More and more breast surgeons want to give the radiation dose straight into the wound while the patient is still on the table. I'd like us to build what holds the X-ray source: a floor stand on wheels with a jointed arm, plus the applicator with a 30 mm ball that goes into the wound. The surgeon should guide it with one hand as if it weighed nothing. On letting go, or in a power cut, it has to stay put. The ball may drift 1 mm at most in 30 minutes, and a 10 N nudge at the ball mustn't shift any joint. The ball has to get 1,250 mm out from the stand's post, anywhere from 800 to 1,050 mm above the floor.

The source is fixed: 1.62 kg, body 150 x 110 x 70 mm, a neck 30 across and 13 long, a nose 22 across and 60 long, then a probe 3.2 x 100. The ball's centre sits on the probe's tip, 160 from the neck's shoulder. Bigger applicators and the drape add up to 0.2 kg. One person wheels the stand between theatres, through doors 900 wide and 2,100 high and over 10 mm sills, so keep it under 310 kg. Away from the post the base must stay under 200 mm high, to run in below the table. It mustn't roll during treatment. Supply is 230 V, 400 W at most. IEC 60601-1 applies, class I. The stand gets wiped down, and the applicator is steam sterilised.

We'll sell about 60 a year to hospitals. It's a premium product, but tooling has to pay back at that number. We have the usual machine shop with sheet metal, welding, printing and paint, and suppliers for castings, forgings, extrusions, mouldings, rubber, springs, gears and electronics.

The designer's answer:

**What has to float, and what has to hold**

The source is light, but the arm that carries it 1.25 m out isn't. I expect about 40 kg beyond the elbow: elbow housing, boom, head and source. I design the elbow for 290 N m. The arm must float within a few newtons at the hand and then lock without slipping or settling.

Three ways to carry that moment:

- Springs are lightest. But 5 % of friction or drift on 290 N m is 14.5 N m, or 14 N at the head 1,035 mm out, and the surgeon would feel it.
- A weight behind the elbow needs 290 / (9.81 x 0.4) = 74 kg there. Those 74 kg and the 40 kg of load must then be balanced about the lower pivot too: 114 x 571 / 297 = 219 kg. That breaks the mass limit.
- A weight arm at the lower end of the main link, kept parallel to the boom by a tie rod, balances both pivots with one set of weights: 40 x 571 / 297 = 77 kg, before the link's own weight. I take this one.

Motors on the joints would need force sensing to feel weightless, and brakes as well. No guided axis has a motor.

**Six axes and their lengths**

The turret swivels on the post. The link leans 42° each way about a pivot 1,090 above the floor. The boom lifts at the elbow, 571 up the link. Roll, pitch and turn aim the source. A bracket and a tilt joint near the grip are set by hand. Fully forward, the pitch axis stands 571 sin 42° + 1,035 = 1,417 from the post.

Balance continues in the head. The pitch axis lies 37 below the roll axis, so that boom and head have their centre of mass on the roll axis, and the head has its own on the pitch axis. The source can't sit on the turn axis; its middle is up to 70 off, which gives 1.62 x 9.81 x 0.07 = 1.1 N m. A sprung pad drags on that shaft with 330 N x 12.5 mm x 0.3 = 1.2 N m. The roll shaft has the same pad at 20 mm radius, for 2 N m, and pitch has a felt ring.

Larger applicators shift the lift's balance by up to 0.2 x 9.81 x 1.5 = 3 N m. A 13 kg block in the weight arm travels 68 mm on a screw, which spans about 8.5 N m. Its gear motor pushes with 280 N; the block weighs 126 N even if it stands on end. The screw locks itself.

**Holding without play**

Each axis has a permanent-magnet brake that closes without current. The hub is clamped by a cone and the armature hangs on a diaphragm, so there is no backlash. The nudge each one holds with the ball at its farthest:

- swivel and reach: 60 N m / 1.91 m = 31 N
- lift: 60 / 1.54 = 39 N
- roll: 16 / 0.63 = 25 N
- pitch: 12 / 0.571 = 21 N
- turn, with the source level: 8 / 0.239 = 33 N

The lift brake weighs 3.9 kg. At the elbow it would cost another 7.5 kg of counterweight; at the link's foot it is counterweight itself, and acts through the tie rod.

That rod pulls with up to 290 / (0.064 x cos 45°) = 6.4 kN; I use 6.5. A support without a catch should bear eight times its load. The rod is S355, one piece with both eyes. At the eye's sides, 2 x 5 x 12 mm, it sees 54 N/mm², and eightfold is 433 against a tensile strength of 470. That leaves out the eye's bending and any push against the lift brake; both have to be worked out before release, and if they use up the 8 % in hand, the eye must be thicker. The needle bearings are rated 15.3 kN at rest. The upper crank sits on a square with 0.06 play on each flat, which the boom's weight keeps closed.

The boom is tube 55 x 2, of S355 like the rod. About 25 kg at 0.965 m gives 237 N m and 56 N/mm² at its root. Mild steel, with a tensile strength of 360, would bear only 6.4 times that. That is less than the rod's eightfold, and the boom hangs over a patient. S355 gives 470 / 56 = 8.4 at the root, at the same size and weight, but without the weld there, which needs its own sum; the head's weighed mass, a bending trial and the safety test of the bent tube have to confirm it. A 10 N push down on its end bends it by about 0.12 mm.

Link and elbow turn on pairs of taper roller bearings set by lock nuts; the head uses sealed ball bearings. The post's ends are welded on after turning, so its two bearings are self-aligning ones, and the lower one floats endways.

**A low base that still rolls**

Large castors cross sills better but lift the whole base. I use twelve twin-wheel castors 60 across. Screwed straight to the chassis, three of them could end up carrying everything, 92 kg each against a rating of 100. So they sit in threes on four rocking bogies, and each carries a third of its corner, 23 kg on average. For treatment, a pedal drives a cam over dead centre and presses two rubber feet on the floor, 480 apart, with an estimated 650 N each. A second pedal frees them.

**Making 60 a year**

The main link is 1,056 long. Milled from solid it would start as a 56 kg block, so it is sand-cast in A356, with 6 mm walls and 1.2° draft, and the seats of all three pivots are cut in one set-up. Elbow and electronics housings are cast too. The weight arm is cast iron, because there mass is wanted. Turret and most head parts are milled or turned from 6061, where a pattern saves little. The pivot shafts are turned C45 with ground seats; the swivel and roll spindles are S355, since they are welded, and the turn shaft is stainless. Chassis, bogies, levers and flat covers are laser-cut. The shroud is vacuum-formed ABS, since an injection mould of that size won't pay back; glued ribs carry a foot that steps on it.

The applicator is PPSU, which stands steam. No drill reaches the ball through the shank, so ball and neck are one turned piece, spin-welded on 44 mm from the ball's centre, to keep the seam out of the wound; how deep a wound can be is a question for the surgeons. A steel ring guides it on the source's nose.

Bought in are brakes, bearings, castors, the medical 24 V supply, gear motor, plugs, clamp lever, plungers and the sill ramps.

**Wiring and release**

Two buttons on the drum feed a relay in series with the controller's switches, so letting go closes every brake whatever the controller does. Wires run through the hollow spindles and the boom, and cross the big joints in three 18 mm hoses. Keyed plugs part them under the chassis, in the weight arm, in the elbow and in the head box.

**Assembly and service**

Bogies, castors and floor lock go on the chassis, then the post, built on the bench with its spindle and brake. Shroud and turret come down over it. The link goes in with elbow and tie rod fitted; then electronics, weight arm, boom and head. Each joint's brake gap and drag are set before its own cover closes, and the balance comes last. The swivel brake is reached from under the chassis, the reach brake after taking off the hood, its floor and the electronics cover, and the other four behind one cover or lid each.

**Check against the brief**

- Reach and height: met. At 1,260 out the ball can hang from about 390 to 1,300 above the floor.
- Source and 30 mm ball: met; the ball is centred 160 from the shoulder.
- Extra 0.2 kg: within the block's travel at the lift. About the reach pivot up to 0.75 N m stays untrimmed and is left to bearing drag. About the pitch and roll axes it adds up to 0.2 x 9.81 x 0.6 = 1.2 N m to the source's own pull of 1.1, and 2.3 is more than the 2 N m of drag. Steel discs under the head's lid must balance at least 0.3 of that, and whether the five in the model do so is yet to be calculated; the felt ring and the roll shaft's pad have to hold the rest. All of this is to be tested.
- Guiding with one hand: to be tested. The pitch drag alone takes 2 / 0.571 = 3.5 N at the ball.
- 10 N nudge: met at the six brakes. The tilt joint gives 2 x 1,000 N x 14.6 mm x 0.1 = 2.9 N m; less 0.5 for the source's weight, that is 11 N. This joint and the bracket's clamp are to be tested.
- 1 mm in 30 minutes: to be tested.
- Power cut: met, all brakes close.
- Door: met. The base is 813 by 644. Parked, the arm lies across the pedals' direction, so the stand goes through along its arm, 813 wide, with the source turned in line. The push rail is then held at its short side, which is less handy. Even with the link upright and the boom level, the head box tops out at 1,894.
- Mass: met, 277 kg. That one person can wheel it is to be tested.
- Base height: met, 182 at the crown.
- 10 mm sill: missed from standstill on the bare sill, where each castor needs about 250 N, because the wheels are small. With a run-up it is to be tested. Since a run-up could tip the stand over the support edge only 190 ahead of the post, two loose rubber ramps come with it, one for each side of a sill, 850 wide, 200 long and 10 high. The model doesn't show them. This point stays open until you tell us whether loose ramps will do; if not, the castors must be larger. The ramps' slope takes up to 277 x 9.81 x 10 / 200 = 136 N, and their 1 mm front edge about 60 N at each castor. That one person can push the stand over them is to be tested.
- Not rolling: to be tested.
- Supply: met, 230 V x 1.7 A = 391 W.
- IEC 60601-1: class I earthing is built in; the rest is to be tested, and so is the boom's factor of 8.4, which is only 5 % above eight. The cast link, elbow housing and weight arm have no strength sum yet; they need one, with the standard's factor for metals that stretch less than 5 %. For the 10° tipping test the nearest support edge is about 190 from the post, so the centre of mass must lie below 1,075, and lower where it is off centre. Where it does lie isn't shown; I have to work it out for the parked and the working poses, and if it fails, the bogies must stand wider apart.
- Cleaning and steam: to be tested.
- Cost: not costed. That the casting patterns and the shroud's forming mould pay back at 60 a year is still to be shown.

design.py (build123d, millimetres) builds the pieces and their assembly, and ends with product, the parts list, where each made piece names the folder of its shop programs. Its other words: bodies: what moves as one, the first standing still; joins: how the copies of a body hold; joints: a tree, each at 0 in the pose drawn; stops: copies that meet at the end of a range; loops: pins that close a linkage; couples: gears, screws, belts and cables; followers: pushed along until they touch; springs: their two ends; cables: drawn only; order: each copy with the way it comes from, and how far; show: about six seconds of the product at work; yearly: how many are made in a year; spec: the ratings, loads, sizes and flows of such a product; turn: leaves its place by turning; drives: what moves each axis; tools: tool points with their payload; unit: two parts of one bought reducer or screw. Part 1 of 6:

FILE: design.py
"""Floor stand for an intraoperative X-ray source: six counterbalanced axes, guided by hand and held by power-off brakes."""
import functools
import math

from build123d import *


# ---- Pose, in degrees ----
BASE_YAW, LEAN, LIFT, PITCH, TURN, BRACKET_TURN, TILT = -9, 40, 10, -13, 65, 142, 49
PARKED = 90 + BASE_YAW  # swivel angle at which the push rail stands over the pedals
SPREAD = 90 + LEAN - LIFT  # angle between the main link and the elbow housing

# ---- Half ranges, in degrees ----
SWIVEL_SWING, REACH_SWING, LIFT_SWING, ROLL_SWING, PITCH_SWING, TURN_SWING, BRACKET_SWING, TILT_SWING = 150, 42, 45, 45, 45, 160, 140, 90

# ---- Standard parts ----
CAP_SCREW = {3: (5.5, 2.5), 4: (7, 3), 5: (8.5, 4), 6: (10, 5), 8: (13, 6), 10: (16, 8), 12: (18, 10)}  # ISO 4762: head, key
PITCH_OF = {3: 0.5, 4: 0.7, 5: 0.8, 6: 1, 8: 1.25, 10: 1.5, 12: 1.75}
CORE_OF = {3: 2.5, 4: 3.3, 5: 4.2, 6: 5, 8: 6.8, 10: 8.5, 12: 10.2}
CLEAR_OF = {3: 3.4, 4: 4.5, 5: 5.5, 6: 6.6, 8: 9, 10: 11, 12: 13.5}
SPOT_OF = {3: 6.5, 4: 7.5, 5: 9.5, 6: 10.5, 8: 15, 10: 18, 12: 20}
SHOULDER_SCREW = {12: (25, 10, 16, 18, 8, 6, 4.9, 7.91, 3), 16: (40, 12, 18, 24, 10, 8, 6.6, 9.57, 4)}  # ISO 7379: shoulder length, thread, its length, head, its height, key, its depth, neck, its length
# Taper roller bearing 32008: bore, outside, width, inner ring, outer ring, corner, roller, rollers, raceway angle, roller angle, apex, apex to roller
TAPER_40 = (40, 68, 19, 19, 14.5, 1, 6.6, 22, 13.856, 12.358, -114.304, 126.157)
BALL_25, BALL_8 = (25, 47, 12), (8, 22, 7)  # 6005 and 608, sealed
SWIVEL_UPPER, SWIVEL_LOWER = (50, 90, 28), (40, 80, 23)  # spherical roller bearing BS2-2210 and self-aligning ball bearing 2208, sealed
BALL_RINGS = {25: (32, 40), 8: (12.5, 19)}  # outside of the inner ring, inside of the outer
ALIGNING_RINGS = {50: (60, 81), 40: (50, 72)}  # outside of the inner ring, sphere of the outer raceway
SHIELD_T = 0.3  # grease shields on the taper roller bearings
EYE_BEARING, BOGIE_BEARING = (15, 28, 13, 20), (15, 26, 12, 9, 22)  # needle roller bearing NA4902: bore, outside, width, raceway; ISO 12240-1 GE15: bore, outside, ball's width, ring's width, sphere
BORE_CLIP = (71, 2.65, 2.5, 6.1, 7.8)  # DIN 472 for a bore of 68: groove, its width, thickness, width, lugs
CAM_ROLLER = (26, 12, 10, 23)  # cam follower KR26: outside, width, stud, its length
CATCH, DETENT = (4, 9, 2.5, 0.8), (8, 16, 4.5, 1.5)  # ball plungers: thread, length, ball, stroke
LOCKING_NUT = {8: (13, 6.8, 9.2), 12: (18, 10.8, 14.4)}  # ISO 7040: flats, hexagon's height, height
NUT_40, NUT_25 = (40, 58, 9, 6, 17.5), (25, 38, 7, 5, 10.5)  # DIN 981 KM8 and KM5: thread, outside, width; the tab washer's tongue and its reach
TAB_T = 1.25  # DIN 5406 MB8 and MB5
KEY_8, KEY_8_SHORT, KEY_6 = (8, 7, 25, 4), (8, 7, 20, 4), (6, 6, 16, 3.5)  # DIN 6885 A: width, height, length, depth in the shaft
# Permanent-magnet brakes, free of backlash: flange, magnet, screw circle, screw, flange's thickness, magnet's bore, magnet's length, armature, bore, hub, its two ends, key width, keyway depth
BRAKE_ARM = (165, 125, 145, 8, 6, 66, 34, 9, 30, 60, (12, 49), 8, 3.3)
BRAKE_ROLL = (100, 80, 90, 5, 5, 48, 24, 6, 25, 45, (6, 35), 8, 3.3)
BRAKE_PITCH = (100, 80, 90, 5, 5, 48, 24, 6, 19, 45, (6, 35), 6, 2.8)
BRAKE_TURN = (80, 63, 72, 4, 4, 38, 20, 5, 19, 36, (4, 29), 6, 2.8)
# Drag brakes of axes 4 and 6: a set screw presses a pad on the shaft through five disc springs, with 330 N
DRAG_PAD, DRAG_SPRING, DRAG_SCREW = (10, 17.2), (10, 5.2, 0.5, 5, 2.8), (12, 12)  # diameter, length; outside, bore, thickness, discs, fitted height; thread, length
ARMATURE_PRESS = 0.04  # with the current off, the magnet presses the armature on its poles
LUG_R = 6.5
LEAD_IN, RELIEF, GLUE, DRAFT = 0.5, 3.15, 0.1, 1.2
DRILL_POINT = 0.3  # length of a drill's point, in diameters
TIGHT, SNUG, KEY_FIT = 0.012, 0.02, 0.03  # interference in the middle of k6 on a shaft, N7 in a bore, P9 in a keyway
SLIP, EASY = 0.01, 0.015  # play of the ring that must slide: g6 on a shaft, H7 in a bore
PIN_OVER = 0.01  # dowels are ground to m6
PIN_GRIP, PIN_SLIP = {4: 3.99, 6: 5.99, 8: 7.98, 10: 9.98, 12: 11.98, 15: 14.99}, {4: 4.02, 8: 8.02, 10: 10.02, 12: 12.03, 16: 16.02}  # reamed holes that grip a pin, and that slip over it

# ---- Base: x points away from the pedals ----
BASE_FRONT, BASE_REAR = (330, 318), (-418, 280)  # corners of the skirt
BASE_BOW_FRONT, BASE_BOW_REAR, BASE_BOW_SIDE, BASE_CORNER = 365, -448, (-45, 322), 50
SKIRT_Z, SKIRT_LEAN, SHROUD_WALL, SHROUD_EDGE = 22, 9, 4.5, 12  # the wall is what forming leaves of a 6 mm sheet
DOME_R, DOME_X, DOME_TOP = 2600, -70, 179
NOTCH_X, NOTCH_Y, NOTCH_Z = -333, 150, 44
INSERT_WALL, INSERT_TIP, INSERT_MID, INSERT_END = 2.7, (-5, 84), (-185, 166), (-404, 186)  # the wall is what forming leaves of a 3 mm sheet, at the least
FLARE_R, FLARE_Z, FLARE_BLEND = 98, 175, 50  # the insert sweeps up to the column: where its underside starts, and the radius
# Four bogies of three castors rock on balls, so that the stand rests on four points and each castor takes a third of its corner
BOGIE_AT, BOGIE_R, BOGIE_TIP, BOGIE_T, BOGIE_ROCK = [(240, 183, 72), (-230, 196, 37)], 70.5, 14, 12, 5  # x, y and the first castor's direction
BOGIE_KEEPER, KEEPER_PIN = 35, (10, 30)  # a dowel in a wide hole keeps the bogie from turning
CHASSIS_LOW, CHASSIS_TOP, CHASSIS_INSET, CHASSIS_NOTCH, CHASSIS_HOLE = 90, 115, 24, -300, 172
CHASSIS_WINDOWS = [(20, 190, 200, 110), (20, -190, 200, 110), (245, 0, 130, 170)]  # middle, length and width
BLOCK_D, BLOCK_R, BLOCK_ANGLES = 30, 235, (18, 100, 260, 342)  # blocks that hold the shroud down
RIB_T, LONG_RIB, FRONT_RIB, SIDE_RIB = 8, (192, -265, 265), (310, -280, 280), (70, 125, 280)  # ribs that carry a foot on the shroud: x from the crown, both ends
PEDAL_X, PEDAL_Z, PEDAL_W, PEDAL_T, PEDAL_GAP = -322, 131, 144, 3, 1.2
PEDAL_TOP, PEDAL_TREAD, PEDAL_REAR = 27, (-73, -67), (-96, -106)  # from the pivot: top, the lower tread's two faces, rear edge at the top and the bottom
PEDAL_SHAFT, PEDAL_EYE, PILLOW, PILLOW_SINK, TREAD_FRONT = 20, 17, (24, 56, 32), 13, -49  # the eye is the cheek's edge over the pivot
# Floor lock: the left pedal's flat cam lifts the lever's roller and goes on 6 degrees over dead centre; the right pedal pushes it back through a rocker
PEDAL_SWING, DEAD_CENTRE, RELEASE_SWING, PEDAL_STOP = 40, 34, 20, 36  # the cheek meets the chassis so far below the pivot
BAR_R, BAR_D, BAR_LOBE, BAR_REST = 80, 20, 13, -27  # angle from plumb
CAM_RISE, CAM_ENDS, CAM_T, CAM_Y = 52, (-12, 41), 10, 55  # the roller's middle lies so far under the pivot at dead centre
SHOE_HINGE, SHOE_Y, SHOE_T, SHOE_HUB, SHOE_WAIST, SHOE_NOSE, SHOE_SHAFT, SHOE_BLOCK = (-178, 60), 43, 10, 25, (80, -4), 11.5, (30, 20, 51), (44, 17, 16)
SHOE_DIP = (15, 3)  # behind the jaw each arm dips under the swivel brake: length, depth
PAD_X, PAD_Y, PAD, BEAM, BEAM_Z = 80, 240, (50, 42, 25, 23), (45, 12, 510), 30  # rubber foot: top, sole, height, stud
PAD_GIVE = 5  # beam, arms and rubber give so far together, and each foot then presses with 650 N
SHOE_SPRING, SHOE_SPRING_AT, SPRING_POCKET, SPRING_PLAY = (2.5, 22, 4.5, 42), (-275, 75), 15, 1.5  # wire, outside, active coils, free length
ROCKER_AT, ROCKER_Z, ROCKER_HUB, FINGER_R, FINGER_Y, FINGER_GAP = (-273, -15), (44, 64), 14, 8, (-60, 43), 0.3
ROCKER_SPRING, ROCKER_SPRING_Y, ROCKER_SEATS, SEAT_SINK = (2, 16, 9.5, 55), -30, (7, 42), 4
ROCKER_BLOCK, ROCKER_SCREWS, ROCKER_STOP, HORN = ((-13, 62), (-44, 22)), [(50, 8), (28, -30)], (26, 12), (30, 5)

# ---- Column and axis 1 ----
COLUMN_D, COLUMN_WALL, COLUMN_Z = 130, 5, (175, 945)
FOOT_D, FOOT_T, FOOT_PCD, UPPER_SEAT, SWIVEL_FLOAT, SPIGOT_L, NECK_BORE = 230, 25, 204, 980, 2, 15, 110
COLLAR_D, COLLAR_TOP, LUG_TOP, SWIVEL_PIN, SWIVEL_PIN_Z = 110, 1031, 1045, (10, 30), 1037
SPINDLE_D, SPINDLE_WALL, SPINDLE_Z, SPINDLE_TOP, SPINDLE_PCD = 45, 8, (190, 950), 1046, 74
LOCK_Y, LOCK_Z, LOCK_D, LOCK_WAIST, LOCK_TRAVEL, KNOB_D = -59, 1024, 14, 7, 40, 25
DETENT_X, DETENT_GROOVE, DETENT_GAP = 55, (3.15, 1), 0.3

# ---- Turret, electronics housing, hood and rail ----
TURRET_X, TURRET_Y, TURRET_Z, TURRET_R, TURRET_WEB = 105, (-78, 95), (1000, 1142), 20, 1060
WELL_X, WELL_Y, WELL_R, WELL_LAP = 68, (-46, 48), 12, 6  # the well over the spindle's screws; a tongue of the hood's floor closes it, and laps its edge
TURRET_FOOT, TURRET_EDGE = (10, 1), 6  # the lowest band's height and setback, and its rounded edge
REACH_Z, REACH_SEATS = 1090, (-58, 76)
# Stops of axes 2 and 3: a headed pin runs in a recess, and meets a rubber buffer of 90 Shore A at each end, which takes 9 J in 6 mm with about 3.5 kN
STOP_R, STOP_PIN, STOP_SHANK, STOP_HEAD, STOP_RECESS, BUFFER_ARC, BUFFER_T = 60, 12, 30, (24, 10), 9, 19, 8
CASE_Z, CASE_TOP, CASE_BOTTOM, CASE_WALL, CASE_FLOOR = (-95, -228), 100, -415, 6, 10  # arm frame: z towards the main link, y up from axis 2
CASE_SCREWS = [(s * 88, y) for s in (1, -1) for y in (-72, 36)]
CASE_LUGS = [(s * 93.5, y) for s in (1, -1) for y in (-405, -200, 84)]
SUPPLY_AT, SUPPLY_FLOOR, EARTH_AT, COVER_EARTH, BONDING_AT = (0, -372), 8.6, (80, -262), (50, -262), (-50, -262)
BOARD, BOARD_AT, BOARD_HOLES, STANDOFF = (160, 120, 1.6), (0, -160), (150, 110), 12
SOCKETS, SOCKET_H = {"supply": (-45, -50), "swivel": (18, 50), "reach": (-14, 50), "weight arm": (48, 50), "arm": (38, -50), "keypad": (-67, -4), "lamp": (2, 50)}, 12
KEYPAD, KEYPAD_AT, KEYPAD_TAIL, TAIL_SLOT = (228, 78), (-204, -164), 40, (26, 9)  # the slot passes the flat tail with its plug
INLET_AT = (0, -250)
HOOD_X, HOOD_Y, HOOD_TOP, HOOD_T, HOOD_SEAM, SHELF_T = (-218, 130), (-20, 313), 1220, 2, 0.4, 5
HOOD_POSTS = [(-190, 10), (-190, 285), (100, 285), (-135, 140)]
SHELF_SCREWS = [(s * 82, y) for s in (1, -1) for y in (5, 72)]
LAMP_AT, LAMP_D = (-140, 52), 76
RAIL_D, RAIL_WALL, RAIL_BEND, RAIL_X, RAIL_Y, RAIL_Z, ROSE_D, ROSE_T = 22, 2, 44, (-249, 166), (8, 335), 1086, 52, 6
HOSE_D, HOSE_HOLE, LEAD_D, GROMMET_L = 18, 22, 6, 8
LEAD_SOCKET, LEAD_PLUG, HARNESS, BUTTON_PLUG = (12, 1, 12), (8, 8, 38), (24, 22, 12), (10, 7, 4.5)  # thread, pitch, length; nose, its length, length; length, width, height

# ---- Main link: x towards the elbow, z outwards ----
LINK_UP, LINK_DOWN, LINK_R, LINK_Z, LINK_WALL, LINK_FLOOR, COVER_T = 571, 297, (96, 92), (80, 182), 6, 10, 3
PAD_TOP, FLANGE_Z, FLANGE_D, FLANGE_PCD, SHOULDER_D, ELBOW_SEATS, ELBOW_BOSS = 100, (98, 110), 96, 76, 50, (100, 108), (46, 124)
PAD_R, TOOLING_D, TOOLING_HOLES = (73, 73, 77), 8, [(-LINK_DOWN - 60, 0), (LINK_UP + 60, -15)]  # dowels in these holes locate the link on the mill
LINK_POSTS = [(x, y) for x in (-164, 206) for y in (-58, 14)] + [(436, -58), (350, 14)]
PILLAR, PILLAR_Z, COVER_BOSS, COVER_SEAM = (15, 3), 87, (25, 12), 0.5
POST_L, POST_D, POST_FOOT = 93, 14, 24
LINK_HOSES = (86, 426)
# The tie rod pulls with 6.5 kN at most, and its needle bearings are rated 15 kN at rest. Rod, pins and forks each bear 8 times that pull, as IEC 60601-1 asks of a support without a catch.
CRANK_R, CRANK_Z, CRANK_HUB, FORK_Z, FORK_R, FORK_SPAN, FORK_ROOT, FORK_CORNER = 64, (146, 172), 27, (124.6, 132.6), 16, 27, 23, 5
ROD_W, ROD_T, ROD_EYE, CLIP_GROOVE = 18, 12, 38, (14.3, 1.1)  # the groove takes a DIN 471 circlip
SQUARE, SQUARE_D, SQUARE_PLAY = 26, 35, 0.06  # the square drives the elbow crank with up to 290 N m; the boom's weight keeps its play, given for each flat, closed one way
CAP_D, CAP_H, CAP_WALL = 180, 24, 2.9  # the wall is what forming leaves of a 3 mm sheet

# ---- Weight arm: x forwards from the link's foot ----
ARM_L, ARM_R, ARM_Z, ARM_WALL, ARM_FLOOR, ARM_SEAT, COVER_EDGE = 458, 97, (187, 297), 7, 22, 207, 2
SLEEVE_SEATS, SLEEVE_D, SLEEVE_PILOT, SLEEVE_PCD = (165, 173), 108, 76, 92
PILOT_DEPTH, NUT_WAY = 7, 70  # the recess for the sleeve's pilot, and the bore round the lock nut beyond it
ARM_POSTS = [(-100, -70), (-215, 73), (-270, -73), (-515, 0)]
WEIGHT_X, WEIGHT_T, WEIGHT_SCREWS = -300, 60, [(x, y) for x in (-335, -425) for y in (-40, 40)]
TAIL_X, TAIL_BACK, TAIL_T, TAIL_INSET, TAIL_SCREWS = -290, -484, 80, 12, [(x, s * y) for x, y in ((-508, 42), (-320, 74.5)) for s in (1, -1)]
ARM_HOSE_AT = (-265, 72)
HUB_WEIGHT = (165, 70, 12)  # outside, bore, thickness
LIFT_SEAT = ARM_SEAT + HUB_WEIGHT[2]
NUT_RECESS, LEAD_SCREW, RETAINER = 16, (12, 2), (36, 20, 6)
TRIM_X, TRIM_Z, TRIM_SIZE, TRIM_AT, GUIDE_Y, GUIDE_D, STAND = (-450, -202), 252, (180, 120, 80), -332, 36, 12, (14, 124, 22)

# ---- Elbow housing and boom: x forwards from the elbow ----
ELBOW_L, ELBOW_R, ELBOW_Z, ELBOW_WALL, ELBOW_FLOOR = 232, 90, (78, -44), 5, 12
ELBOW_LUGS = [(x, s * y) for x, y in ((-308, 23), (-135, 79.5), (25, 75.5)) for s in (1, -1)]
ROLL_Z, ROLL_X, ROLL_Y, ROLL_FACES, ROLL_SEATS, ROLL_PIN_X = 13, (-98, 52), 52, (-28, 68), (31, -79), -50
ROLL_BRAKE_X, ROLL_PILOT, DRAG_BOSS = -110, (76, 2), (28, -41)
ROLL_SCREWS = [(-68, s * 40) for s in (1, -1)]
ROLL_STOP, STOP_SLEEVE, SLEEVE_SINK = (10, 30), (16, 10.5, 20), 2  # axis 4 stops on the head of a cap screw: thread, length; its sleeve: outside, bore, length
BOOM_D, BOOM_WALL, BOOM_BEND, BOOM_ANGLE, BOOM_START, BOOM_KNEE, BOOM_RISE, BOOM_Z = 55, 2, 110, 50, 70, 165, 193, -121
ELBOW_HOSE, ELBOW_LEAD = 228, 238  # directions of the holes at the rear end

# ---- Head: y up; the box is measured from axis 5, the head from the neck of its drum ----
HEAD_X, HEAD_DROP, HEAD_OUT = 1035, 37, 17  # set so far down and out that the centre of mass of boom and head lies on axis 4
AXIS_Y = -20  # axis 5 passes through the head's centre of mass
BOX_X, BOX_TOP, BOX_TAPER, BOX_Z, BOX_WALL, BOX_FLOOR, BOX_SEAT, BOX_BOSS, BOX_LID = 66, 270, ((66, -2), (34, -60)), (-82, -162), 5, -88, -105, (54, -62), 4
BOX_SOCKET, BOX_SCREWS, BOX_LUGS = (6, 178), [(-58, 262), (-11, 187)], [(56, 62), (-56, 62)]
BOX_LEAD, DRAG_RING = (24, 135), (74, 52, 2.5)
PITCH_SEATS, PITCH_STOP_R, PITCH_PCD = (-74, -84), 45, 52
HEAD_W, HEAD_Y, HEAD_Z, HEAD_POCKET = 108, (-108, 175), (-60, -26), (37, 118, -42)
PLATE_R, PLATE_Y, PLATE_T, PLATE_SCREWS = 47, (-28, 114), 12, [(0, -66), (41.5, 60), (-41.5, 60)]
HUB_D, HUB_Y, HUB_TOP, HEAD_CABLE_Y = 90, 114, 33, 143
DRUM_Z, CUP_D, CUP_Z, CUP_BORE, CUP_EDGE, BRIDGE_T = 92, 112, (105, 197), 100, 4, 22
LID_T, LID_SPIGOT, LID_SCREWS = 6, (88, 8), (210, 330)
TRIM_DISC, TRIM_DISCS, DISC_SCREWS = (86, 2.5), 5, [(25, 0), (-25, 0)]
BRIDGE_SCREWS = (-36, 0, 36)
DRUM_D, DRUM_ENDS, TURN_SEATS, TURN_STOP_R, CUP_SCREW_Z, CUP_SCREWS = 92, (12, 130), (31, 107), 28, 120, (130, 195, 345)
NECK_D, NECK_Z, NECK_PCD, DRUM_EDGE, DRUM_SEAM = 64, (-3, 17.5), 46, 6, (-22, 0.8)
LOWER_D, LOWER_Z, LOWER_BORE, END_Z, END_PCD, BUTTON_Z, BUTTON_ANGLE = 90, -82, 70, -104, 80, -92, 120
END_TOP, WIRE_ROOM, KEEPER_Y, BUTTON_SOCKET = -66.5, (-13, 38, -100), 13, (0, 24)
PIVOT_X, BRACKET_R, BRACKET_T, RING_T, LEVER_R, LEVER_TURN = 20, 27, 21, 7.8, 20, -70
WEAR_DISC, PIVOT_BUSH = (49, 1), (18, 17, 24, 1)  # bush: outside, length, flange, its thickness
GRIP_X, GRIP_T, GRIP_D, GRIP_Y, GRIP_RINGS, GRIP_NECK, GRIP_DOWEL = 42, 16, 40, (-216, -312), 6, 28, 9.5
TILT_Y, TILT_R, TILT_STOP_R, TILT_PIN, TILT_HEAD = -375, 27, 22.5, 20, (58, 46)
HOLDER_Z, SEAT_Y, SEAT_X, SEAT_SCREWS, LUG_AT = (-32, -42), (-55, -43), (-32, 50), (-20, 8, 36), (84, -42)
SOURCE, SOURCE_Z, PROBE_X, NOSE = (110, 150, 70), -80, 20, (30, 22)
PROBE_D, PROBE_L, SPHERE_D, SPHERE_AT, SHANK_D = 3.2, 100, 30, 160, 40  # the sphere's centre lies 160 from the applicator's rear end
RING_L, SLEEVE_L, SLEEVE_THREAD, PROBE_BORE = 11, 46, (28, 1.5), 4.4  # the ring's sleeve guides the applicator within 0.1 at the sphere, where the probe has 0.6
SLEEVE_VENT = (3, 0.5)  # width and depth of the groove along the sleeve's bore, by which the air leaves and enters the applicator
TIP_SEAM, TIP_SPIGOT, SHANK_BORE, NECK_OF_TIP = 116, (12, 6), 6, 11  # no drill reaches the sphere through the shank, so the tip is welded on, clear of the wound
CATCH_Z, CATCH_GAP, CATCH_SET = 5.5, 0.1, 0.2  # three sprung balls drop behind a flank on the source's nose and let go at 24 N

# ---- Catalogue units ----
# Twin-wheel castor
CASTOR_D = 60  # wheel diameter
CASTOR_W = 54  # width over both wheels
CASTOR_WW = 18.5  # width of one wheel
CASTOR_H = 70  # height from the floor to the face that seats on the product
CASTOR_OFF = 22  # axle's distance from the swivel axis
CASTOR_SEAT = 3  # thickness of the plate or collar
CASTOR_RACE = 0  # height of the ball race under the plate, 0 for a stem
CASTOR_STEM = 12  # stem diameter, 0 for a plate
CASTOR_STEML = 12  # stem length above the collar, 0 for a plate
CASTOR_PITCH = 1.75  # thread pitch, 0 for a plain stem or a plate
CASTOR_PLATE = 0  # side of the square plate, 0 for a stem
CASTOR_HX = 0  # spacing of the plate's holes, both ways
CASTOR_HOLE = 0  # screw holes in the plate
CASTOR_PIN = 11  # diameter of the swivel pin
CASTOR_BRAKE = 0  # 1 with a lever that locks the wheels, 0 without

# Circlip
CLIP_T = 1  # ring thickness
CLIP_LUG = 3.6  # height of the lugs, across the ring
CLIP_B = 2.2  # ring's width opposite the gap
CLIP_HOLE = 1.7  # plier holes
CLIP_WIDE = 3.4  # width of a lug, along the ring
CLIP_GAP = 3.3  # gap between the lugs, fitted

# Power supply
PSU_L = 215  # length
PSU_W = 115  # width
PSU_H = 30  # height
PSU_HOLES = [[-75.0, -25.0], [-75.0, 25.0], [75.0, -25.0], [75.0, 25.0]]  # threaded holes in the base, x and y
PSU_THREAD = 4  # their thread
PSU_SCREW_IN = 4  # how deep a screw may enter the base
PSU_ENDS = 9  # screw terminals
PSU_PITCH = 9.5  # terminals, centre to centre
PSU_STEP = 17  # length of the terminals' end
PSU_VENTS = [14, 12]  # ventilation holes along and across
PSU_VENT_X = 26.5  # middle of the ventilation holes
PSU_FAN = [60]  # fan diameter; none if it cools by itself

# Mains inlet
IEC_W = 50  # overall width
IEC_H = 51.5  # overall height
IEC_CORE = 31  # width of the flange without its screw lugs
IEC_T = 3  # flange thickness
IEC_CUT_W = 27.5  # cut-out width
IEC_CUT_H = 47.5  # cut-out height
IEC_CUT_R = 2  # largest corner radius of the cut-out
IEC_SCREWS = [-20, 20]  # screws from the middle, along x; none if it snaps in
IEC_SCREW = 3.4  # screw hole, countersunk for M3
IEC_CLIPS = []  # sides with a snap, -1 and 1; none if it is screwed
IEC_PANEL = 5  # panel thickness (snap-in: exact, screwed: the most)
IEC_INLET_Y = -13.5  # middle of the inlet from the middle of the cut-out
IEC_FUSE_Y = [0.3]  # middle of the fuse drawer; none without a fuse
IEC_SWITCH_Y = 14  # middle of the switch
IEC_TILT = 9  # the rocker's tilt to either side
IEC_BEHIND = 24  # depth of the body behind the panel's outside
IEC_TAB = 4.8  # tab width, 0.8 thick
IEC_TAB_L = 8  # tab length

# Gear motor
GEARED_D = 36  # gearbox diameter
GEARED_MOTOR = 35.8  # motor diameter
GEARED_GEAR = 33  # gearbox length, longer with each stage
GEARED_CAN = 57  # motor length behind it
GEARED_ENC = 12  # encoder's length behind the motor
GEARED_SHAFT = 8  # shaft diameter
GEARED_FLAT = 7  # shaft thickness at the flat
GEARED_CUT = 15  # length of the flat
GEARED_E = 20  # shaft length from the front face
GEARED_BOSS = 22  # centring boss diameter
GEARED_BH = 2.5  # centring boss height
GEARED_PCD = 28  # bolt circle
GEARED_N = 4  # tapped holes
GEARED_MS = 3  # thread of the holes
GEARED_DEEP = 7  # depth of the holes

# ---- Frames ----
WORLD = Location()
BASE = Rot(0, 0, BASE_YAW)
SIDE = Pos(0, 0, REACH_Z) * Rot(90, 0, 0)
LINK = SIDE * Rot(0, 0, 90 + LEAN)
ELBOW = LINK * Pos(LINK_UP, 0, 0) * Rot(0, 0, -SPREAD)
FOOT = LINK * Pos(-LINK_DOWN, 0, 0) * Rot(0, 0, -SPREAD)
ROLL = ELBOW * Pos(0, 0, ROLL_Z) * Rot(0, 90, 0)
BOX = ELBOW * Pos(HEAD_X, -HEAD_DROP, HEAD_OUT)
AXIS_5 = BOX * Rot(0, 0, PITCH)
HEAD = AXIS_5 * Pos(0, -AXIS_Y, 0)
DRUM = HEAD * Pos(0, 0, DRUM_Z) * Rot(-90, 0, 0)
LOWER = DRUM * Rot(0, 0, TURN)
BRACKET = LOWER * Pos(PIVOT_X, 0, 0) * Rot(0, 0, BRACKET_TURN)
GRIP = BRACKET * Plane((GRIP_X, 0, 0), (0, 1, 0), (1, 0, 0)).location
HOLDER = GRIP * Pos(0, TILT_Y, 0) * Rot(0, 0, TILT)
PROBE = HOLDER * Pos(PROBE_X, SEAT_Y[0] - 1, SOURCE_Z) * Rot(90, 0, 0)  # z runs from the applicator's rear end to the sphere
FLIP = Rot(0, 180, 0)
LOW = (Align.CENTER, Align.CENTER, Align.MIN)
HIGH = (Align.CENTER, Align.CENTER, Align.MAX)


# ---- Features that many pieces share ----
def polar(r, angle):
    return r * math.cos(math.radians(angle)), r * math.sin(math.radians(angle))


def swung(point, centre, angle):
    return tuple(Vector(centre) + (Vector(point) - Vector(centre)).rotate(Axis.Z, angle))[:2]


def circle_of(pcd, count, start=0):
    return [polar(pcd / 2, start + 360 * k / count) for k in range(count)]


def on(z, spots, way=1):
    """Places on a face at height z that looks up (1) or down (-1)."""
    return [Pos(x, y, z) * (WORLD if way > 0 else FLIP) for x, y in spots]


def facing(point, way):
    """A place on a face that looks along way."""
    return Plane(point, z_dir=way).location


def radial(r, z, angles):
    return [facing((*polar(r, a), z), (*polar(1, a), 0)) for a in angles]


def hole(places, d, depth):
    with Locations(*places):
        Cylinder(d / 2, depth, align=HIGH, mode=Mode.SUBTRACT)


def seat(places, d, depth):
    """A bore with a lead-in."""
    hole(places, d, depth)
    with Locations(*places):
        Cone(d / 2, d / 2 + LEAD_IN, LEAD_IN, align=HIGH, mode=Mode.SUBTRACT)


def tapped(places, d, depth, through=False, pitch=None):
    hole(places, d, depth)
    if not through:
        hole(places, d - pitch if pitch else CORE_OF[d], depth + 2 * (pitch or PITCH_OF[d]))


def counterbored(places, d, depth, sink):
    hole(places, CLEAR_OF[d], depth)
    hole(places, SPOT_OF[d], sink)


def countersunk(places, d, depth):
    """For ISO 10642."""
    hole(places, CLEAR_OF[d], depth)
    with Locations(*places):
        Cone(CLEAR_OF[d] / 2, 1.12 * d, 1.12 * d - CLEAR_OF[d] / 2, align=HIGH, mode=Mode.SUBTRACT)


def keyway(key, d, z):
    """A closed keyway on the +y side of a shaft."""
    extrude(Plane((0, d / 2 - key[3], z), (0, 0, 1), (0, 1, 0)) * slot_sketch(key[2], key[0] - KEY_FIT), key[1], mode=Mode.SUBTRACT)


def tab_slot(nut, back, thread_end):
    """The slot for a tab washer's tongue on the +y side of a shaft, from the far bearing's back out through the thread."""
    width, reach = nut[3:]
    return Plane((0, reach - 0.3, (back + thread_end) / 2), (0, 0, 1), (0, 1, 0)) * slot_sketch(thread_end - back + 1 + width, width)


def slot_sketch(length, width):
    with BuildSketch() as sketch:
        SlotOverall(length, width)
    return sketch.sketch


def stop_slot(r, middle, swing, pin):
    """An arc slot whose ends a pin meets after swing degrees to each side."""
    half = swing - math.degrees(0.2 / r)
    with BuildSketch() as sketch:
        SlotArc(Edge.make_three_point_arc(*[polar(r, middle + k * half) for k in (-1, 0, 1)]), pin + 0.4)
    return sketch.sketch


def stop_recess(middle, swing):
    """The way of a stop pin's head, with room for a buffer at each end."""
    return stop_slot(STOP_R, middle, swing + BUFFER_ARC, STOP_HEAD[0])


def drag_hole(places, depth):
    """For a drag brake's set screw, springs and pad."""
    tapped(places, DRAG_SCREW[0], DRAG_SCREW[1] + 5)
    hole(places, CORE_OF[DRAG_SCREW[0]], depth)


def belt(*circles):
    """The outline round circles (centre, radius) that are listed counter-clockwise."""
    pairs = list(zip(circles, circles[1:] + circles[:1]))
    flanks = [math.degrees(math.atan2(b[1] - a[1], b[0] - a[0]) - math.acos((ra - rb) / math.dist(a, b))) for (a, ra), (b, rb) in pairs]
    rim = lambda circle, angle: Vector(circle[0]) + Vector(polar(circle[1], angle))
    with BuildSketch() as sketch:
        with BuildLine():
            for (a, b), before, after in zip(pairs, flanks[-1:] + flanks[:-1], flanks):
                ThreePointArc(rim(a, before), rim(a, before + (after - before) % 360 / 2), rim(a, after))
                Line(rim(a, after), rim(b, after))
        make_face()
    return sketch.sketch


def stadium(a, ra, b, rb):
    """Two round ends and the straight flanks that touch both."""
    return belt((a, ra), (b, rb))


def rounded(corners):
    """A polygon of (x, y) or (x, y, corner radius)."""
    with BuildSketch() as sketch:
        points = [c[:2] for c in corners]
        area = sum(p[0] * q[1] - q[0] * p[1] for p, q in zip(points, points[1:] + points[:1]))
        Polygon(*(points if area > 0 else points[::-1]), align=None)
        for corner in corners:
            if len(corner) > 2:
                fillet(sketch.vertices().sort_by_distance((*corner[:2], 0))[0], corner[2])
    return sketch.sketch


def slab(sketch, z0, z1, mode=Mode.ADD, taper=0):
    """Extrudes a sketch from z0 to z1; with taper it narrows on the way."""
    way = 1 if z1 > z0 else -1
    face = Pos(0, 0, z0) * sketch.faces()[0]
    face = face if face.normal_at().Z * way > 0 else -face
    extrude(face, abs(z1 - z0), taper=taper, mode=mode)


def pad(spots, r, z0, z1):
    """Cast bosses that stand on z0 and have the radius r at z1."""
    with Locations(*on(z0, spots, z1 - z0)):
        Cone(r + abs(z1 - z0) * math.tan(math.radians(1.5)), r, abs(z1 - z0), align=LOW)


def tub(outline, back, rim, wall, floor, stock, lugs=()):
    """A cast tub with draft and screw lugs along its wall, parted at its rim; stock stands on the back and the rim for the mill."""
    way, grow = math.copysign(1, rim - back), stock * math.tan(math.radians(DRAFT))
    spread = abs(rim - back) * math.tan(math.radians(DRAFT))
    with BuildPart() as room:
        slab(outline(wall - grow), rim + way * stock, back + way * floor, taper=DRAFT)
        fillet(room.faces().sort_by(Axis.Z)[0 if way > 0 else -1].edges(), 3)
        for lug in lugs:
            root = outline().wire().closest_points(lug)[0]
            slab(stadium(lug, LUG_R + spread, (root.X, root.Y), 2 * LUG_R + spread), back, rim + way * (stock + 1), Mode.SUBTRACT, DRAFT)
    with BuildPart() as part:
        slab(outline(-grow), rim + way * stock, back - way * stock, taper=DRAFT)
        add(room.part, mode=Mode.SUBTRACT)
    return part.part


def wall_at(half_width, z, rim):
    """Where a grommet's collar meets a tub's drafted wall."""
    return half_width - (abs(z - rim) - HOSE_HOLE / 2 - 6) * math.tan(math.radians(DRAFT))


def steps_of(start, steps):
    """(radius, z) along a row of (diameter, end) steps; a diameter given as a pair is a cone."""
    points, z = [], start
    for d, end, *_ in steps:
        first, last = d if isinstance(d, tuple) else (d, d)
        points += [(first / 2, z), (last / 2, end)]
        z = end
    return [p for k, p in enumerate(points) if k == 0 or p != points[k - 1]]


def half_section(shape):
    """The corners of half a turned piece (start, outer steps, inner steps), with its square outside corners chamfered."""
    start, outer, inner = shape
    ring = steps_of(start, outer) + steps_of(start, inner or [(0, outer[-1][1])])[::-1]
    threads = {(s[0] / 2, s[1]): 0.7 * s[2] for s in outer if len(s) > 2}
    points = []
    for before, at, after in zip(ring[-1:] + ring[:-1], ring, ring[1:] + ring[:1]):
        a, b = Vector(before) - Vector(at), Vector(after) - Vector(at)
        size = threads.get(at, LEAD_IN)
        grooved = any(s[0] != t[0] and not isinstance(s[0], tuple) and not isinstance(t[0], tuple) and not isinstance(u[0], tuple) and s[0] > t[0] < u[0] and at[1] in (s[1], t[1]) for s, t, u in zip(outer, outer[1:], outer[2:]))
        if at[0] > 0 and a.cross(b).Z < 0 and abs(a.dot(b)) < 1e-6 and min(a.length, b.length) > 2.2 * size and not (grooved and at in steps_of(start, outer)):
            points += [tuple(Vector(at) + v.normalized() * size)[:2] for v in (a, b)]
        else:
            points.append(at)
    return points


def turned(shape):
    revolve(Plane.XZ * rounded(half_section(shape)), Axis.Z)


def journal(nut, back, thread_end):
    """The far bearing's sliding seat up to its back, a relief, and the lock nut's fine thread."""
    d = nut[0]
    return [(d - SLIP, back - 1 - RELIEF), (d - 2.4, back - 1), (d, thread_end, 1.5)]


def brake_screws(brake, start=90):
    return circle_of(brake[2], 3, start)


# ---- Base ----
def base_outline(inset):
    (fx, fy), (rx, ry), (sx, sy) = BASE_FRONT, BASE_REAR, BASE_BOW_SIDE
    with BuildSketch() as sketch:
        with BuildLine():
            ThreePointArc((fx, -fy), (BASE_BOW_FRONT, 0), (fx, fy))
            ThreePointArc((fx, fy), (sx, sy), (rx, ry))
            ThreePointArc((rx, ry), (BASE_BOW_REAR, 0), (rx, -ry))
            ThreePointArc((rx, -ry), (sx, -sy), (fx, -fy))
        make_face()
        fillet(sketch.vertices(), BASE_CORNER)
        if inset:
            offset(amount=-inset)
    return sketch.sketch


def dome(under):
    """All that lies below the shroud's crown, less under."""
    r, reach = DOME_R - under, 700
    height = lambda x: DOME_TOP - DOME_R + math.sqrt(r * r - x * x)
    with BuildPart() as part:
        with BuildSketch(Plane.XZ):
            with BuildLine():
                Polyline((0, height(0)), (0, 0), (reach, 0), (reach, height(reach)))
                ThreePointArc((reach, height(reach)), (reach / 2, height(reach / 2)), (0, height(0)))
            make_face()
        revolve(axis=Axis.Z)
    return Pos(DOME_X, 0, 0) * part.part


@functools.cache
def shroud_body(under, low=SKIRT_Z):
    """The shroud's outer shape, or the shape that lies under it by that much."""
    slope = math.tan(math.radians(SKIRT_LEAN))
    with BuildPart() as part:
        slab(base_outline(under / math.cos(math.radians(SKIRT_LEAN)) + (low - SKIRT_Z) * slope), low, DOME_TOP + 5, taper=SKIRT_LEAN)
        add(dome(under), mode=Mode.INTERSECT)
        fillet(part.faces().sort_by(Axis.Z)[-1].outer_wire().edges(), SHROUD_EDGE - under)
    return part.part


def notch_outline(x=NOTCH_X, r=10):
    return rounded([(x, NOTCH_Y, r), (-520, NOTCH_Y), (-520, -NOTCH_Y), (x, -NOTCH_Y, r)])


def make_shroud():
    with BuildPart() as part:
        add(shroud_body(0))
        add(shroud_body(SHROUD_WALL, SKIRT_Z - 1), mode=Mode.SUBTRACT)
        hole(on(DOME_TOP + 5, [(0, 0)]), COLUMN_D + 2, 30)
        slab(notch_outline(), NOTCH_Z, DOME_TOP, Mode.SUBTRACT)
    return part.part


def insert_outline():
    (tx, ty), (mx, my), (ex, ey) = INSERT_TIP, INSERT_MID, INSERT_END
    with BuildSketch() as sketch:
        with BuildLine():
            ThreePointArc((tx, ty), (mx, my), (ex, ey))
            Line((ex, ey), (ex, -ey))
            ThreePointArc((ex, -ey), (mx, -my), (tx, -ty))
            Line((tx, -ty), (tx, ty))
        make_face()
        Circle(COLUMN_D / 2 + 1, mode=Mode.SUBTRACT)
        add(notch_outline(), mode=Mode.SUBTRACT)
    return sketch.sketch


def insert_body(over):
    """All that lies below the insert's underside, plus over."""
    with BuildPart() as part:
        with BuildSketch(Plane.XZ):
            with Locations((0, CHASSIS_TOP)):
                Rectangle(FLARE_R, FLARE_Z + 0.4 * FLARE_BLEND - CHASSIS_TOP, align=(Align.MIN, Align.MIN))
            with Locations((FLARE_R, FLARE_Z + FLARE_BLEND)):
                Circle(FLARE_BLEND - over, mode=Mode.SUBTRACT)
        revolve(axis=Axis.Z)
        add(dome(-GLUE - over))
    return part.part


def make_base_insert():
    with BuildPart() as part:
        slab(insert_outline(), CHASSIS_TOP, FLARE_Z + FLARE_BLEND)
        add(insert_body(INSERT_WALL), mode=Mode.INTERSECT)
        add(insert_body(0), mode=Mode.SUBTRACT)
    return part.part


BLOCK_SLOPE = math.degrees(math.asin(BLOCK_R / (DOME_R - SHROUD_WALL)))
BLOCK_H = DOME_TOP - DOME_R + math.sqrt((DOME_R - SHROUD_WALL) ** 2 - BLOCK_R**2) - CHASSIS_TOP - GLUE
BLOCKS = [Pos(DOME_X, 0, CHASSIS_TOP) * Rot(0, 0, a) * Pos(BLOCK_R, 0, 0) for a in BLOCK_ANGLES]


def make_shroud_block():
    with BuildPart() as part:
        Cylinder(BLOCK_D / 2, BLOCK_H + 5, align=LOW)
        split(bisect_by=Plane((0, 0, BLOCK_H), z_dir=(math.tan(math.radians(BLOCK_SLOPE)), 0, 1)), keep=Keep.BOTTOM)
        tapped(on(0, [(0, 0)], -1), 6, 18)
    return part.part


def shroud_rib(x, start, end):
    """Stands on the chassis, and is bonded under the crown; y is up."""
    height = lambda y: DOME_TOP - DOME_R + math.sqrt((DOME_R - SHROUD_WALL) ** 2 - (x + RIB_T / 2) ** 2 - y * y) - GLUE
    with BuildPart() as part:
        with BuildSketch():
            with BuildLine():
                Polyline((start, height(start)), (start, CHASSIS_TOP), (end, CHASSIS_TOP), (end, height(end)))
                ThreePointArc(*[(y, height(y)) for y in (end, (start + end) / 2, start)])
            make_face()
        extrude(amount=RIB_T / 2, both=True)
    return part.part


def make_long_rib():
    return shroud_rib(*LONG_RIB)


def make_front_rib():
    return shroud_rib(*FRONT_RIB)


def make_side_rib():
    return shroud_rib(*SIDE_RIB)


def rib_place(x, side=1):
    return Plane((DOME_X + x, 0, 0), (0, side, 0), (side, 0, 0)).location


BOGIES = [Pos(x, s * y, 0) * Rot(0, 0, s * angle) for x, y, angle in BOGIE_AT for s in (1, -1)]
BOGIE_CASTORS, BOGIE_TOP = circle_of(2 * BOGIE_R, 3), CASTOR_H + BOGIE_T
BOGIE_Z = BOGIE_TOP - BOGIE_BEARING[3] / 2
BOGIE_CLIP = BOGIE_Z - BOGIE_BEARING[2] / 2 - 0.1 - CLIP_GROOVE[1]
BOGIE_PIN = (BOGIE_CLIP - 2, [(BOGIE_BEARING[0] + TIGHT, BOGIE_CLIP), (CLIP_GROOVE[0], BOGIE_CLIP + CLIP_GROOVE[1]), (BOGIE_BEARING[0] + TIGHT, BOGIE_Z + BOGIE_BEARING[2] / 2), (19, CHASSIS_LOW), (BOGIE_BEARING[0] + TIGHT, CHASSIS_TOP - 2)], [])


def make_bogie():
    """Rocks until a tip meets the chassis, which is after one castor has climbed 10."""
    with BuildPart() as part:
        slab(belt(*[(spot, BOGIE_TIP) for spot in BOGIE_CASTORS]), CASTOR_H, BOGIE_TOP)
        tapped(on(BOGIE_TOP, BOGIE_CASTORS), CASTOR_STEM, BOGIE_T, True)
        hole(on(BOGIE_TOP, [(0, 0)]), BOGIE_BEARING[1] - 2, BOGIE_T)
        seat(on(BOGIE_TOP, [(0, 0)]), BOGIE_BEARING[1] - SNUG, BOGIE_BEARING[3])
        hole(on(BOGIE_TOP, [(BOGIE_KEEPER, 0)]), KEEPER_PIN[0] + 2.5, BOGIE_T)
    return part.part


def make_bogie_pin():
    with BuildPart() as part:
        turned(BOGIE_PIN)
    return part.part


PILLOW_Y = PEDAL_GAP / 2 + PEDAL_W + 1
PILLOW_SCREWS = [(s * 19, PILLOW[0] / 2 + 3) for s in (1, -1)]
SHOE_ROOM, SHOE_FACE, SHOE_SCREWS = CHASSIS_LOW - SHOE_HINGE[1], SHOE_SHAFT[2] + 0.5, (-14, 14)
SHOE_BOLTS = [(SHOE_HINGE[0] + x, s * (SHOE_FACE + SHOE_BLOCK[2] / 2)) for s in (1, -1) for x in SHOE_SCREWS] + [(ROCKER_AT[0] + x, ROCKER_AT[1] + y) for x, y in ROCKER_SCREWS]


def chassis_outline():
    with BuildSketch() as sketch:
        add(base_outline(CHASSIS_INSET))
        add(notch_outline(CHASSIS_NOTCH, 3), mode=Mode.SUBTRACT)
        Circle(CHASSIS_HOLE / 2, mode=Mode.SUBTRACT)
        for x, y, length, width in CHASSIS_WINDOWS:
            with Locations((x, y)):
                RectangleRounded(length, width, 20, mode=Mode.SUBTRACT)
    return sketch.sketch


def make_chassis():
    thick = CHASSIS_TOP - CHASSIS_LOW
    with BuildPart() as part:
        slab(chassis_outline(), CHASSIS_LOW, CHASSIS_TOP)
        seat([bogie * on(CHASSIS_LOW, [(0, 0)], -1)[0] for bogie in BOGIES], PIN_GRIP[BOGIE_BEARING[0]], thick)
        seat([bogie * on(CHASSIS_LOW, [(BOGIE_KEEPER, 0)], -1)[0] for bogie in BOGIES], PIN_GRIP[KEEPER_PIN[0]], thick)
        tapped(on(CHASSIS_TOP, circle_of(FOOT_PCD, 8, 22.5)), 12, thick, True)
        tapped(on(CHASSIS_TOP, [(PEDAL_X + x, s * (PILLOW_Y + y)) for x, y in PILLOW_SCREWS for s in (1, -1)]), 6, 14)
        hole(BLOCKS, CLEAR_OF[6], thick)
        hole(on(CHASSIS_TOP, SHOE_BOLTS), CLEAR_OF[8], thick)
        hole(on(CHASSIS_LOW, [(SHOE_SPRING_AT[0], SHOE_Y)], -1), SHOE_SPRING[1] + 2 * SPRING_PLAY, SPRING_POCKET)
        with Locations((SHOE_SPRING_AT[0], SHOE_Y, CHASSIS_LOW + SPRING_POCKET)):  # the drill's point centres the spring
            Cone(SHOE_SPRING[1] / 2 + SPRING_PLAY, 0, DRILL_POINT * (SHOE_SPRING[1] + 2 * SPRING_PLAY), align=LOW, mode=Mode.SUBTRACT)
    return part.part


def make_pedal_block():
    """Carries one end of the pedals' shaft; its origin lies on the shaft's axis."""
    thick, length, height = PILLOW
    low = CHASSIS_TOP - PEDAL_Z
    with BuildPart() as part:
        with Locations((0, thick / 2, low)):
            Box(length, thick, height, align=LOW)
        seat([facing((0, 0, 0), (0, -1, 0))], PEDAL_SHAFT + 0.1, 13.2)
        counterbored(on(low + height, PILLOW_SCREWS), 6, height, PILLOW_SINK)
    return part.part


def make_pedal_shaft():
    with BuildPart() as part:
        Cylinder(PEDAL_SHAFT / 2, 2 * (PILLOW_Y + 13))
    return part.part


BAR_AT, BAR_LOCKED, BAR_RELEASED = [polar(BAR_R, BAR_REST + swing - 90) for swing in (0, PEDAL_SWING, RELEASE_SWING)]

def pedal_cheek():
    """A cheek about the pivot, with a lobe for the bar: its nose rests on the chassis, and its front edge meets the chassis's lower edge when the cam is over dead centre."""
    wall, top, turn = CHASSIS_NOTCH - PEDAL_X, CHASSIS_TOP - PEDAL_Z, math.radians(PEDAL_SWING)
    (rear, front), low, nose = [BAR_AT[0] + s * BAR_LOBE for s in (-1, 1)], BAR_AT[1] - BAR_LOBE, NOTCH_X - PEDAL_X - 3
    lobe = [(rear - 6, PEDAL_TREAD[0]), (rear + 2, low, 8), (front, low, BAR_LOBE), (front, (front * math.cos(turn) - wall) / math.sin(turn))]
    stop = [swung((wall, -PEDAL_STOP), (0, 0), -PEDAL_SWING), (10, top)]
    return [(PEDAL_REAR[0], PEDAL_TOP), (PEDAL_REAR[1], PEDAL_TREAD[0]), *lobe, *stop, (wall + 12, top), (wall + 12, top + 12), (12, PEDAL_EYE), (nose, PEDAL_EYE), (nose, PEDAL_TOP)]


def make_pedal():
    with BuildPart() as part:
        with BuildSketch(Plane.YZ):
            add(rounded([(-PEDAL_W / 2, -100), (PEDAL_W / 2, -100), (PEDAL_W / 2, PEDAL_TOP, 2 * PEDAL_T), (-PEDAL_W / 2, PEDAL_TOP, 2 * PEDAL_T)]))
            inner, under = PEDAL_W / 2 - PEDAL_T, PEDAL_TOP - PEDAL_T
            add(rounded([(-inner, -100), (inner, -100), (inner, under, PEDAL_T), (-inner, under, PEDAL_T)]), mode=Mode.SUBTRACT)
        extrude(amount=120, both=True)
        corners = pedal_cheek()
        extrude(Plane.XZ * rounded([(PEDAL_REAR[0], PEDAL_TOP - 2 * PEDAL_T)] + corners[1:] + corners[:1]), PEDAL_W, both=True, mode=Mode.INTERSECT)
        hole([facing((0, PEDAL_W / 2, 0), (0, 1, 0))], PEDAL_SHAFT + 0.3, PEDAL_W)
    return part.part


PEDAL_INSIDE = PEDAL_W / 2 - PEDAL_T


def make_pedal_tread():
    with BuildPart() as part:
        slab(rounded([(PEDAL_REAR[1] + 2, -PEDAL_INSIDE), (TREAD_FRONT, -PEDAL_INSIDE), (TREAD_FRONT, PEDAL_INSIDE), (PEDAL_REAR[1] + 2, PEDAL_INSIDE)]), *PEDAL_TREAD)
    return part.part


def make_pedal_bar():
    with BuildPart() as part:
        Cylinder(BAR_D / 2, 2 * PEDAL_INSIDE)
    return part.part


def make_pedal_cam():
    """Drawn about the pedal's pivot as it stands at dead centre, y up; it is saddled on the bar."""
    (rear, front), face, (x, y) = CAM_ENDS, -CAM_RISE - CAM_ROLLER[0] / 2, polar(BAR_R, BAR_REST + DEAD_CENTRE - 90)
    with BuildPart() as part:
        with BuildSketch():
            add(rounded([(rear, face, 2), (rear, y, 4), (front - 14, y), (front, face - 7, 2), (front, face, 2)]))
            with Locations((x, y)):
                Circle(BAR_D / 2 + 0.1, mode=Mode.SUBTRACT)
        extrude(amount=CAM_T / 2, both=True)
    return part.part


def from_hinge(x, z):
    return x - SHOE_HINGE[0], z - SHOE_HINGE[1]


# The floor lever is drawn level, as it lies when locked; at rest its feet are raised by SHOE_LIFT.
ROLLER_AT, CAM_NORMAL = from_hinge(PEDAL_X, PEDAL_Z - CAM_RISE), Vector(polar(1, -DEAD_CENTRE - 90))
SHOE_TAIL = math.hypot(*ROLLER_AT)
SHOE_LIFT = Vector(ROLLER_AT).get_angle(CAM_NORMAL) - math.degrees(math.acos((CAM_RISE + Vector(from_hinge(PEDAL_X, PEDAL_Z)).dot(CAM_NORMAL)) / SHOE_TAIL))
BEAM_AT = from_hinge(PAD_X, BEAM_Z)
SPRING_L = CHASSIS_LOW + SPRING_POCKET + 2 * DRILL_POINT * SPRING_PLAY - SHOE_SPRING_AT[1]


def floor_arm(rear):
    """A plate from the shaft, under the swivel brake, to the jaw that takes the beam, with the given corners behind the shaft; y is up."""
    (x, low), (width, thick, _) = BEAM_AT, BEAM
    root, tip, top = x - width / 2, x + width / 2, low + thick + 6
    jaw = [(tip, low - 5), (tip, low - 0.15), (root, low - 0.15), (root, low + thick + 0.15), (tip, low + thick + 0.15), (tip, top), (root, top)]
    dip = (root - SHOE_DIP[0], top - SHOE_DIP[1], 20)
    with BuildPart() as part:
        slab(rounded([*jaw, dip, (*SHOE_WAIST, 60), (14, SHOE_HUB, 20), *rear, (0, -SHOE_HUB)]), -SHOE_T / 2, SHOE_T / 2)
        hole(on(SHOE_T / 2, [(0, 0)]), SHOE_SHAFT[0] + 0.3, SHOE_T)
    return part.part


def make_floor_arm():
    return floor_arm([(-SHOE_HUB - 2, SHOE_HUB, 16), (-SHOE_HUB - 2, -SHOE_HUB, 16)])


def make_floor_lever():
    """The left arm, with a tail for the roller and a tongue that stands in the spring."""
    (x, y), (sx, sy), seat_r = ROLLER_AT, from_hinge(*SHOE_SPRING_AT), SHOE_SPRING[1] / 2 + 3
    tongue = [swung((sx + a, sy + b), (0, 0), -SHOE_LIFT) for a, b in ((seat_r, 0), (6, 0), (5, 10), (-5, 10), (-6, 0), (-seat_r, 0))]
    nose = [(x + 8, y + SHOE_NOSE - 2), (x + 4, y + SHOE_NOSE), (x - SHOE_NOSE, y + SHOE_NOSE, 11), (x - SHOE_NOSE, y - SHOE_NOSE, 11), (x + 25, y - SHOE_NOSE - 2, 8), (x + 50, -SHOE_HUB + 8, 20)]
    with BuildPart() as part:
        add(floor_arm([(-20, SHOE_HUB), *tongue, *nose]))
        hole(on(SHOE_T / 2, [ROLLER_AT]), PIN_SLIP[CAM_ROLLER[2]], SHOE_T)
    return part.part


SHOE_END = SHOE_FACE + SHOE_BLOCK[2]
LEVER_SHAFT = (-SHOE_END, [(SHOE_SHAFT[1], -SHOE_SHAFT[2]), (SHOE_SHAFT[0], SHOE_SHAFT[2]), (SHOE_SHAFT[1], SHOE_END)], [])


def make_lever_shaft():
    with BuildPart() as part:
        turned(LEVER_SHAFT)
    return part.part


def make_pad_beam():
    """Its ends spring under the feet, which keeps their force on an uneven floor."""
    with BuildPart() as part:
        Box(*BEAM)
        tapped([facing((0, -BEAM[1] / 2, s * PAD_Y), (0, -1, 0)) for s in (1, -1)], 8, BEAM[1], True)
    return part.part


def make_lever_block():
    width, under, thick = SHOE_BLOCK
    with BuildPart() as part:
        slab(rounded([(-width / 2, -under, 4), (width / 2, -under, 4), (width / 2, SHOE_ROOM), (-width / 2, SHOE_ROOM)]), -thick, 0)
        seat(on(0, [(0, 0)]), SHOE_SHAFT[1] + 0.2, thick)
        tapped([facing((x, SHOE_ROOM, -thick / 2), (0, 1, 0)) for x in SHOE_SCREWS], 8, 17)
    return part.part


def make_lever_spring():
    return tube(SHOE_SPRING[1], SHOE_SPRING[0], 0, SPRING_L)


FINGERS = [(PEDAL_X + x + BAR_D / 2 + FINGER_R - ROCKER_AT[0], y) for x, y in zip((BAR_AT[0], BAR_LOCKED[0] + FINGER_GAP), FINGER_Y)]
ROCKER_SWING = math.degrees(math.asin((FINGERS[0][0] + BAR_RELEASED[0] - BAR_AT[0]) / math.hypot(*FINGERS[0])) - math.asin(FINGERS[0][0] / math.hypot(*FINGERS[0])))
HORN_ANGLE = math.degrees(math.atan2(*ROCKER_STOP[::-1]) - math.asin((HORN[1] + KEEPER_PIN[0] / 2) / math.hypot(*ROCKER_STOP))) - ROCKER_SWING
ROCKER_SPRING_L = ROCKER_SEATS[1] - ROCKER_SEATS[0] + 2 * SEAT_SINK
ROCKER_MIDDLE, ROCKER_LOW, ROCKER_TOP = sum(ROCKER_Z) / 2, ROCKER_Z[0] - 0.2, ROCKER_Z[1] + 0.2
ROCKER_SOCKET = ROCKER_LOW + SHOULDER_SCREW[12][0] - ROCKER_TOP


def make_release_rocker():
    """Its long finger lies on the right pedal's bar, its short one just clear of the locked left pedal's; its horn ends the stroke on a dowel."""
    face, y = ROCKER_SEATS[0], ROCKER_SPRING_Y
    with BuildPart() as part:
        with BuildSketch(Plane.XY.offset(ROCKER_Z[0])):
            Circle(ROCKER_HUB)
            for finger in FINGERS:
                add(stadium((0, 0), ROCKER_HUB - 2, finger, FINGER_R))
            add(rounded([(face, 0), (-12, 0), (-24, -26), (-18, y - 12, 4), (face, y - 12, 2)]))
            add(stadium((0, 0), HORN[1], polar(HORN[0], HORN_ANGLE), HORN[1]))
        extrude(amount=ROCKER_Z[1] - ROCKER_Z[0])
        hole(on(ROCKER_Z[1], [(0, 0)]), 12.1, ROCKER_Z[1] - ROCKER_Z[0])
        hole([facing((face, y, ROCKER_MIDDLE), (1, 0, 0))], ROCKER_SPRING[1] + 1, SEAT_SINK)
    return part.part
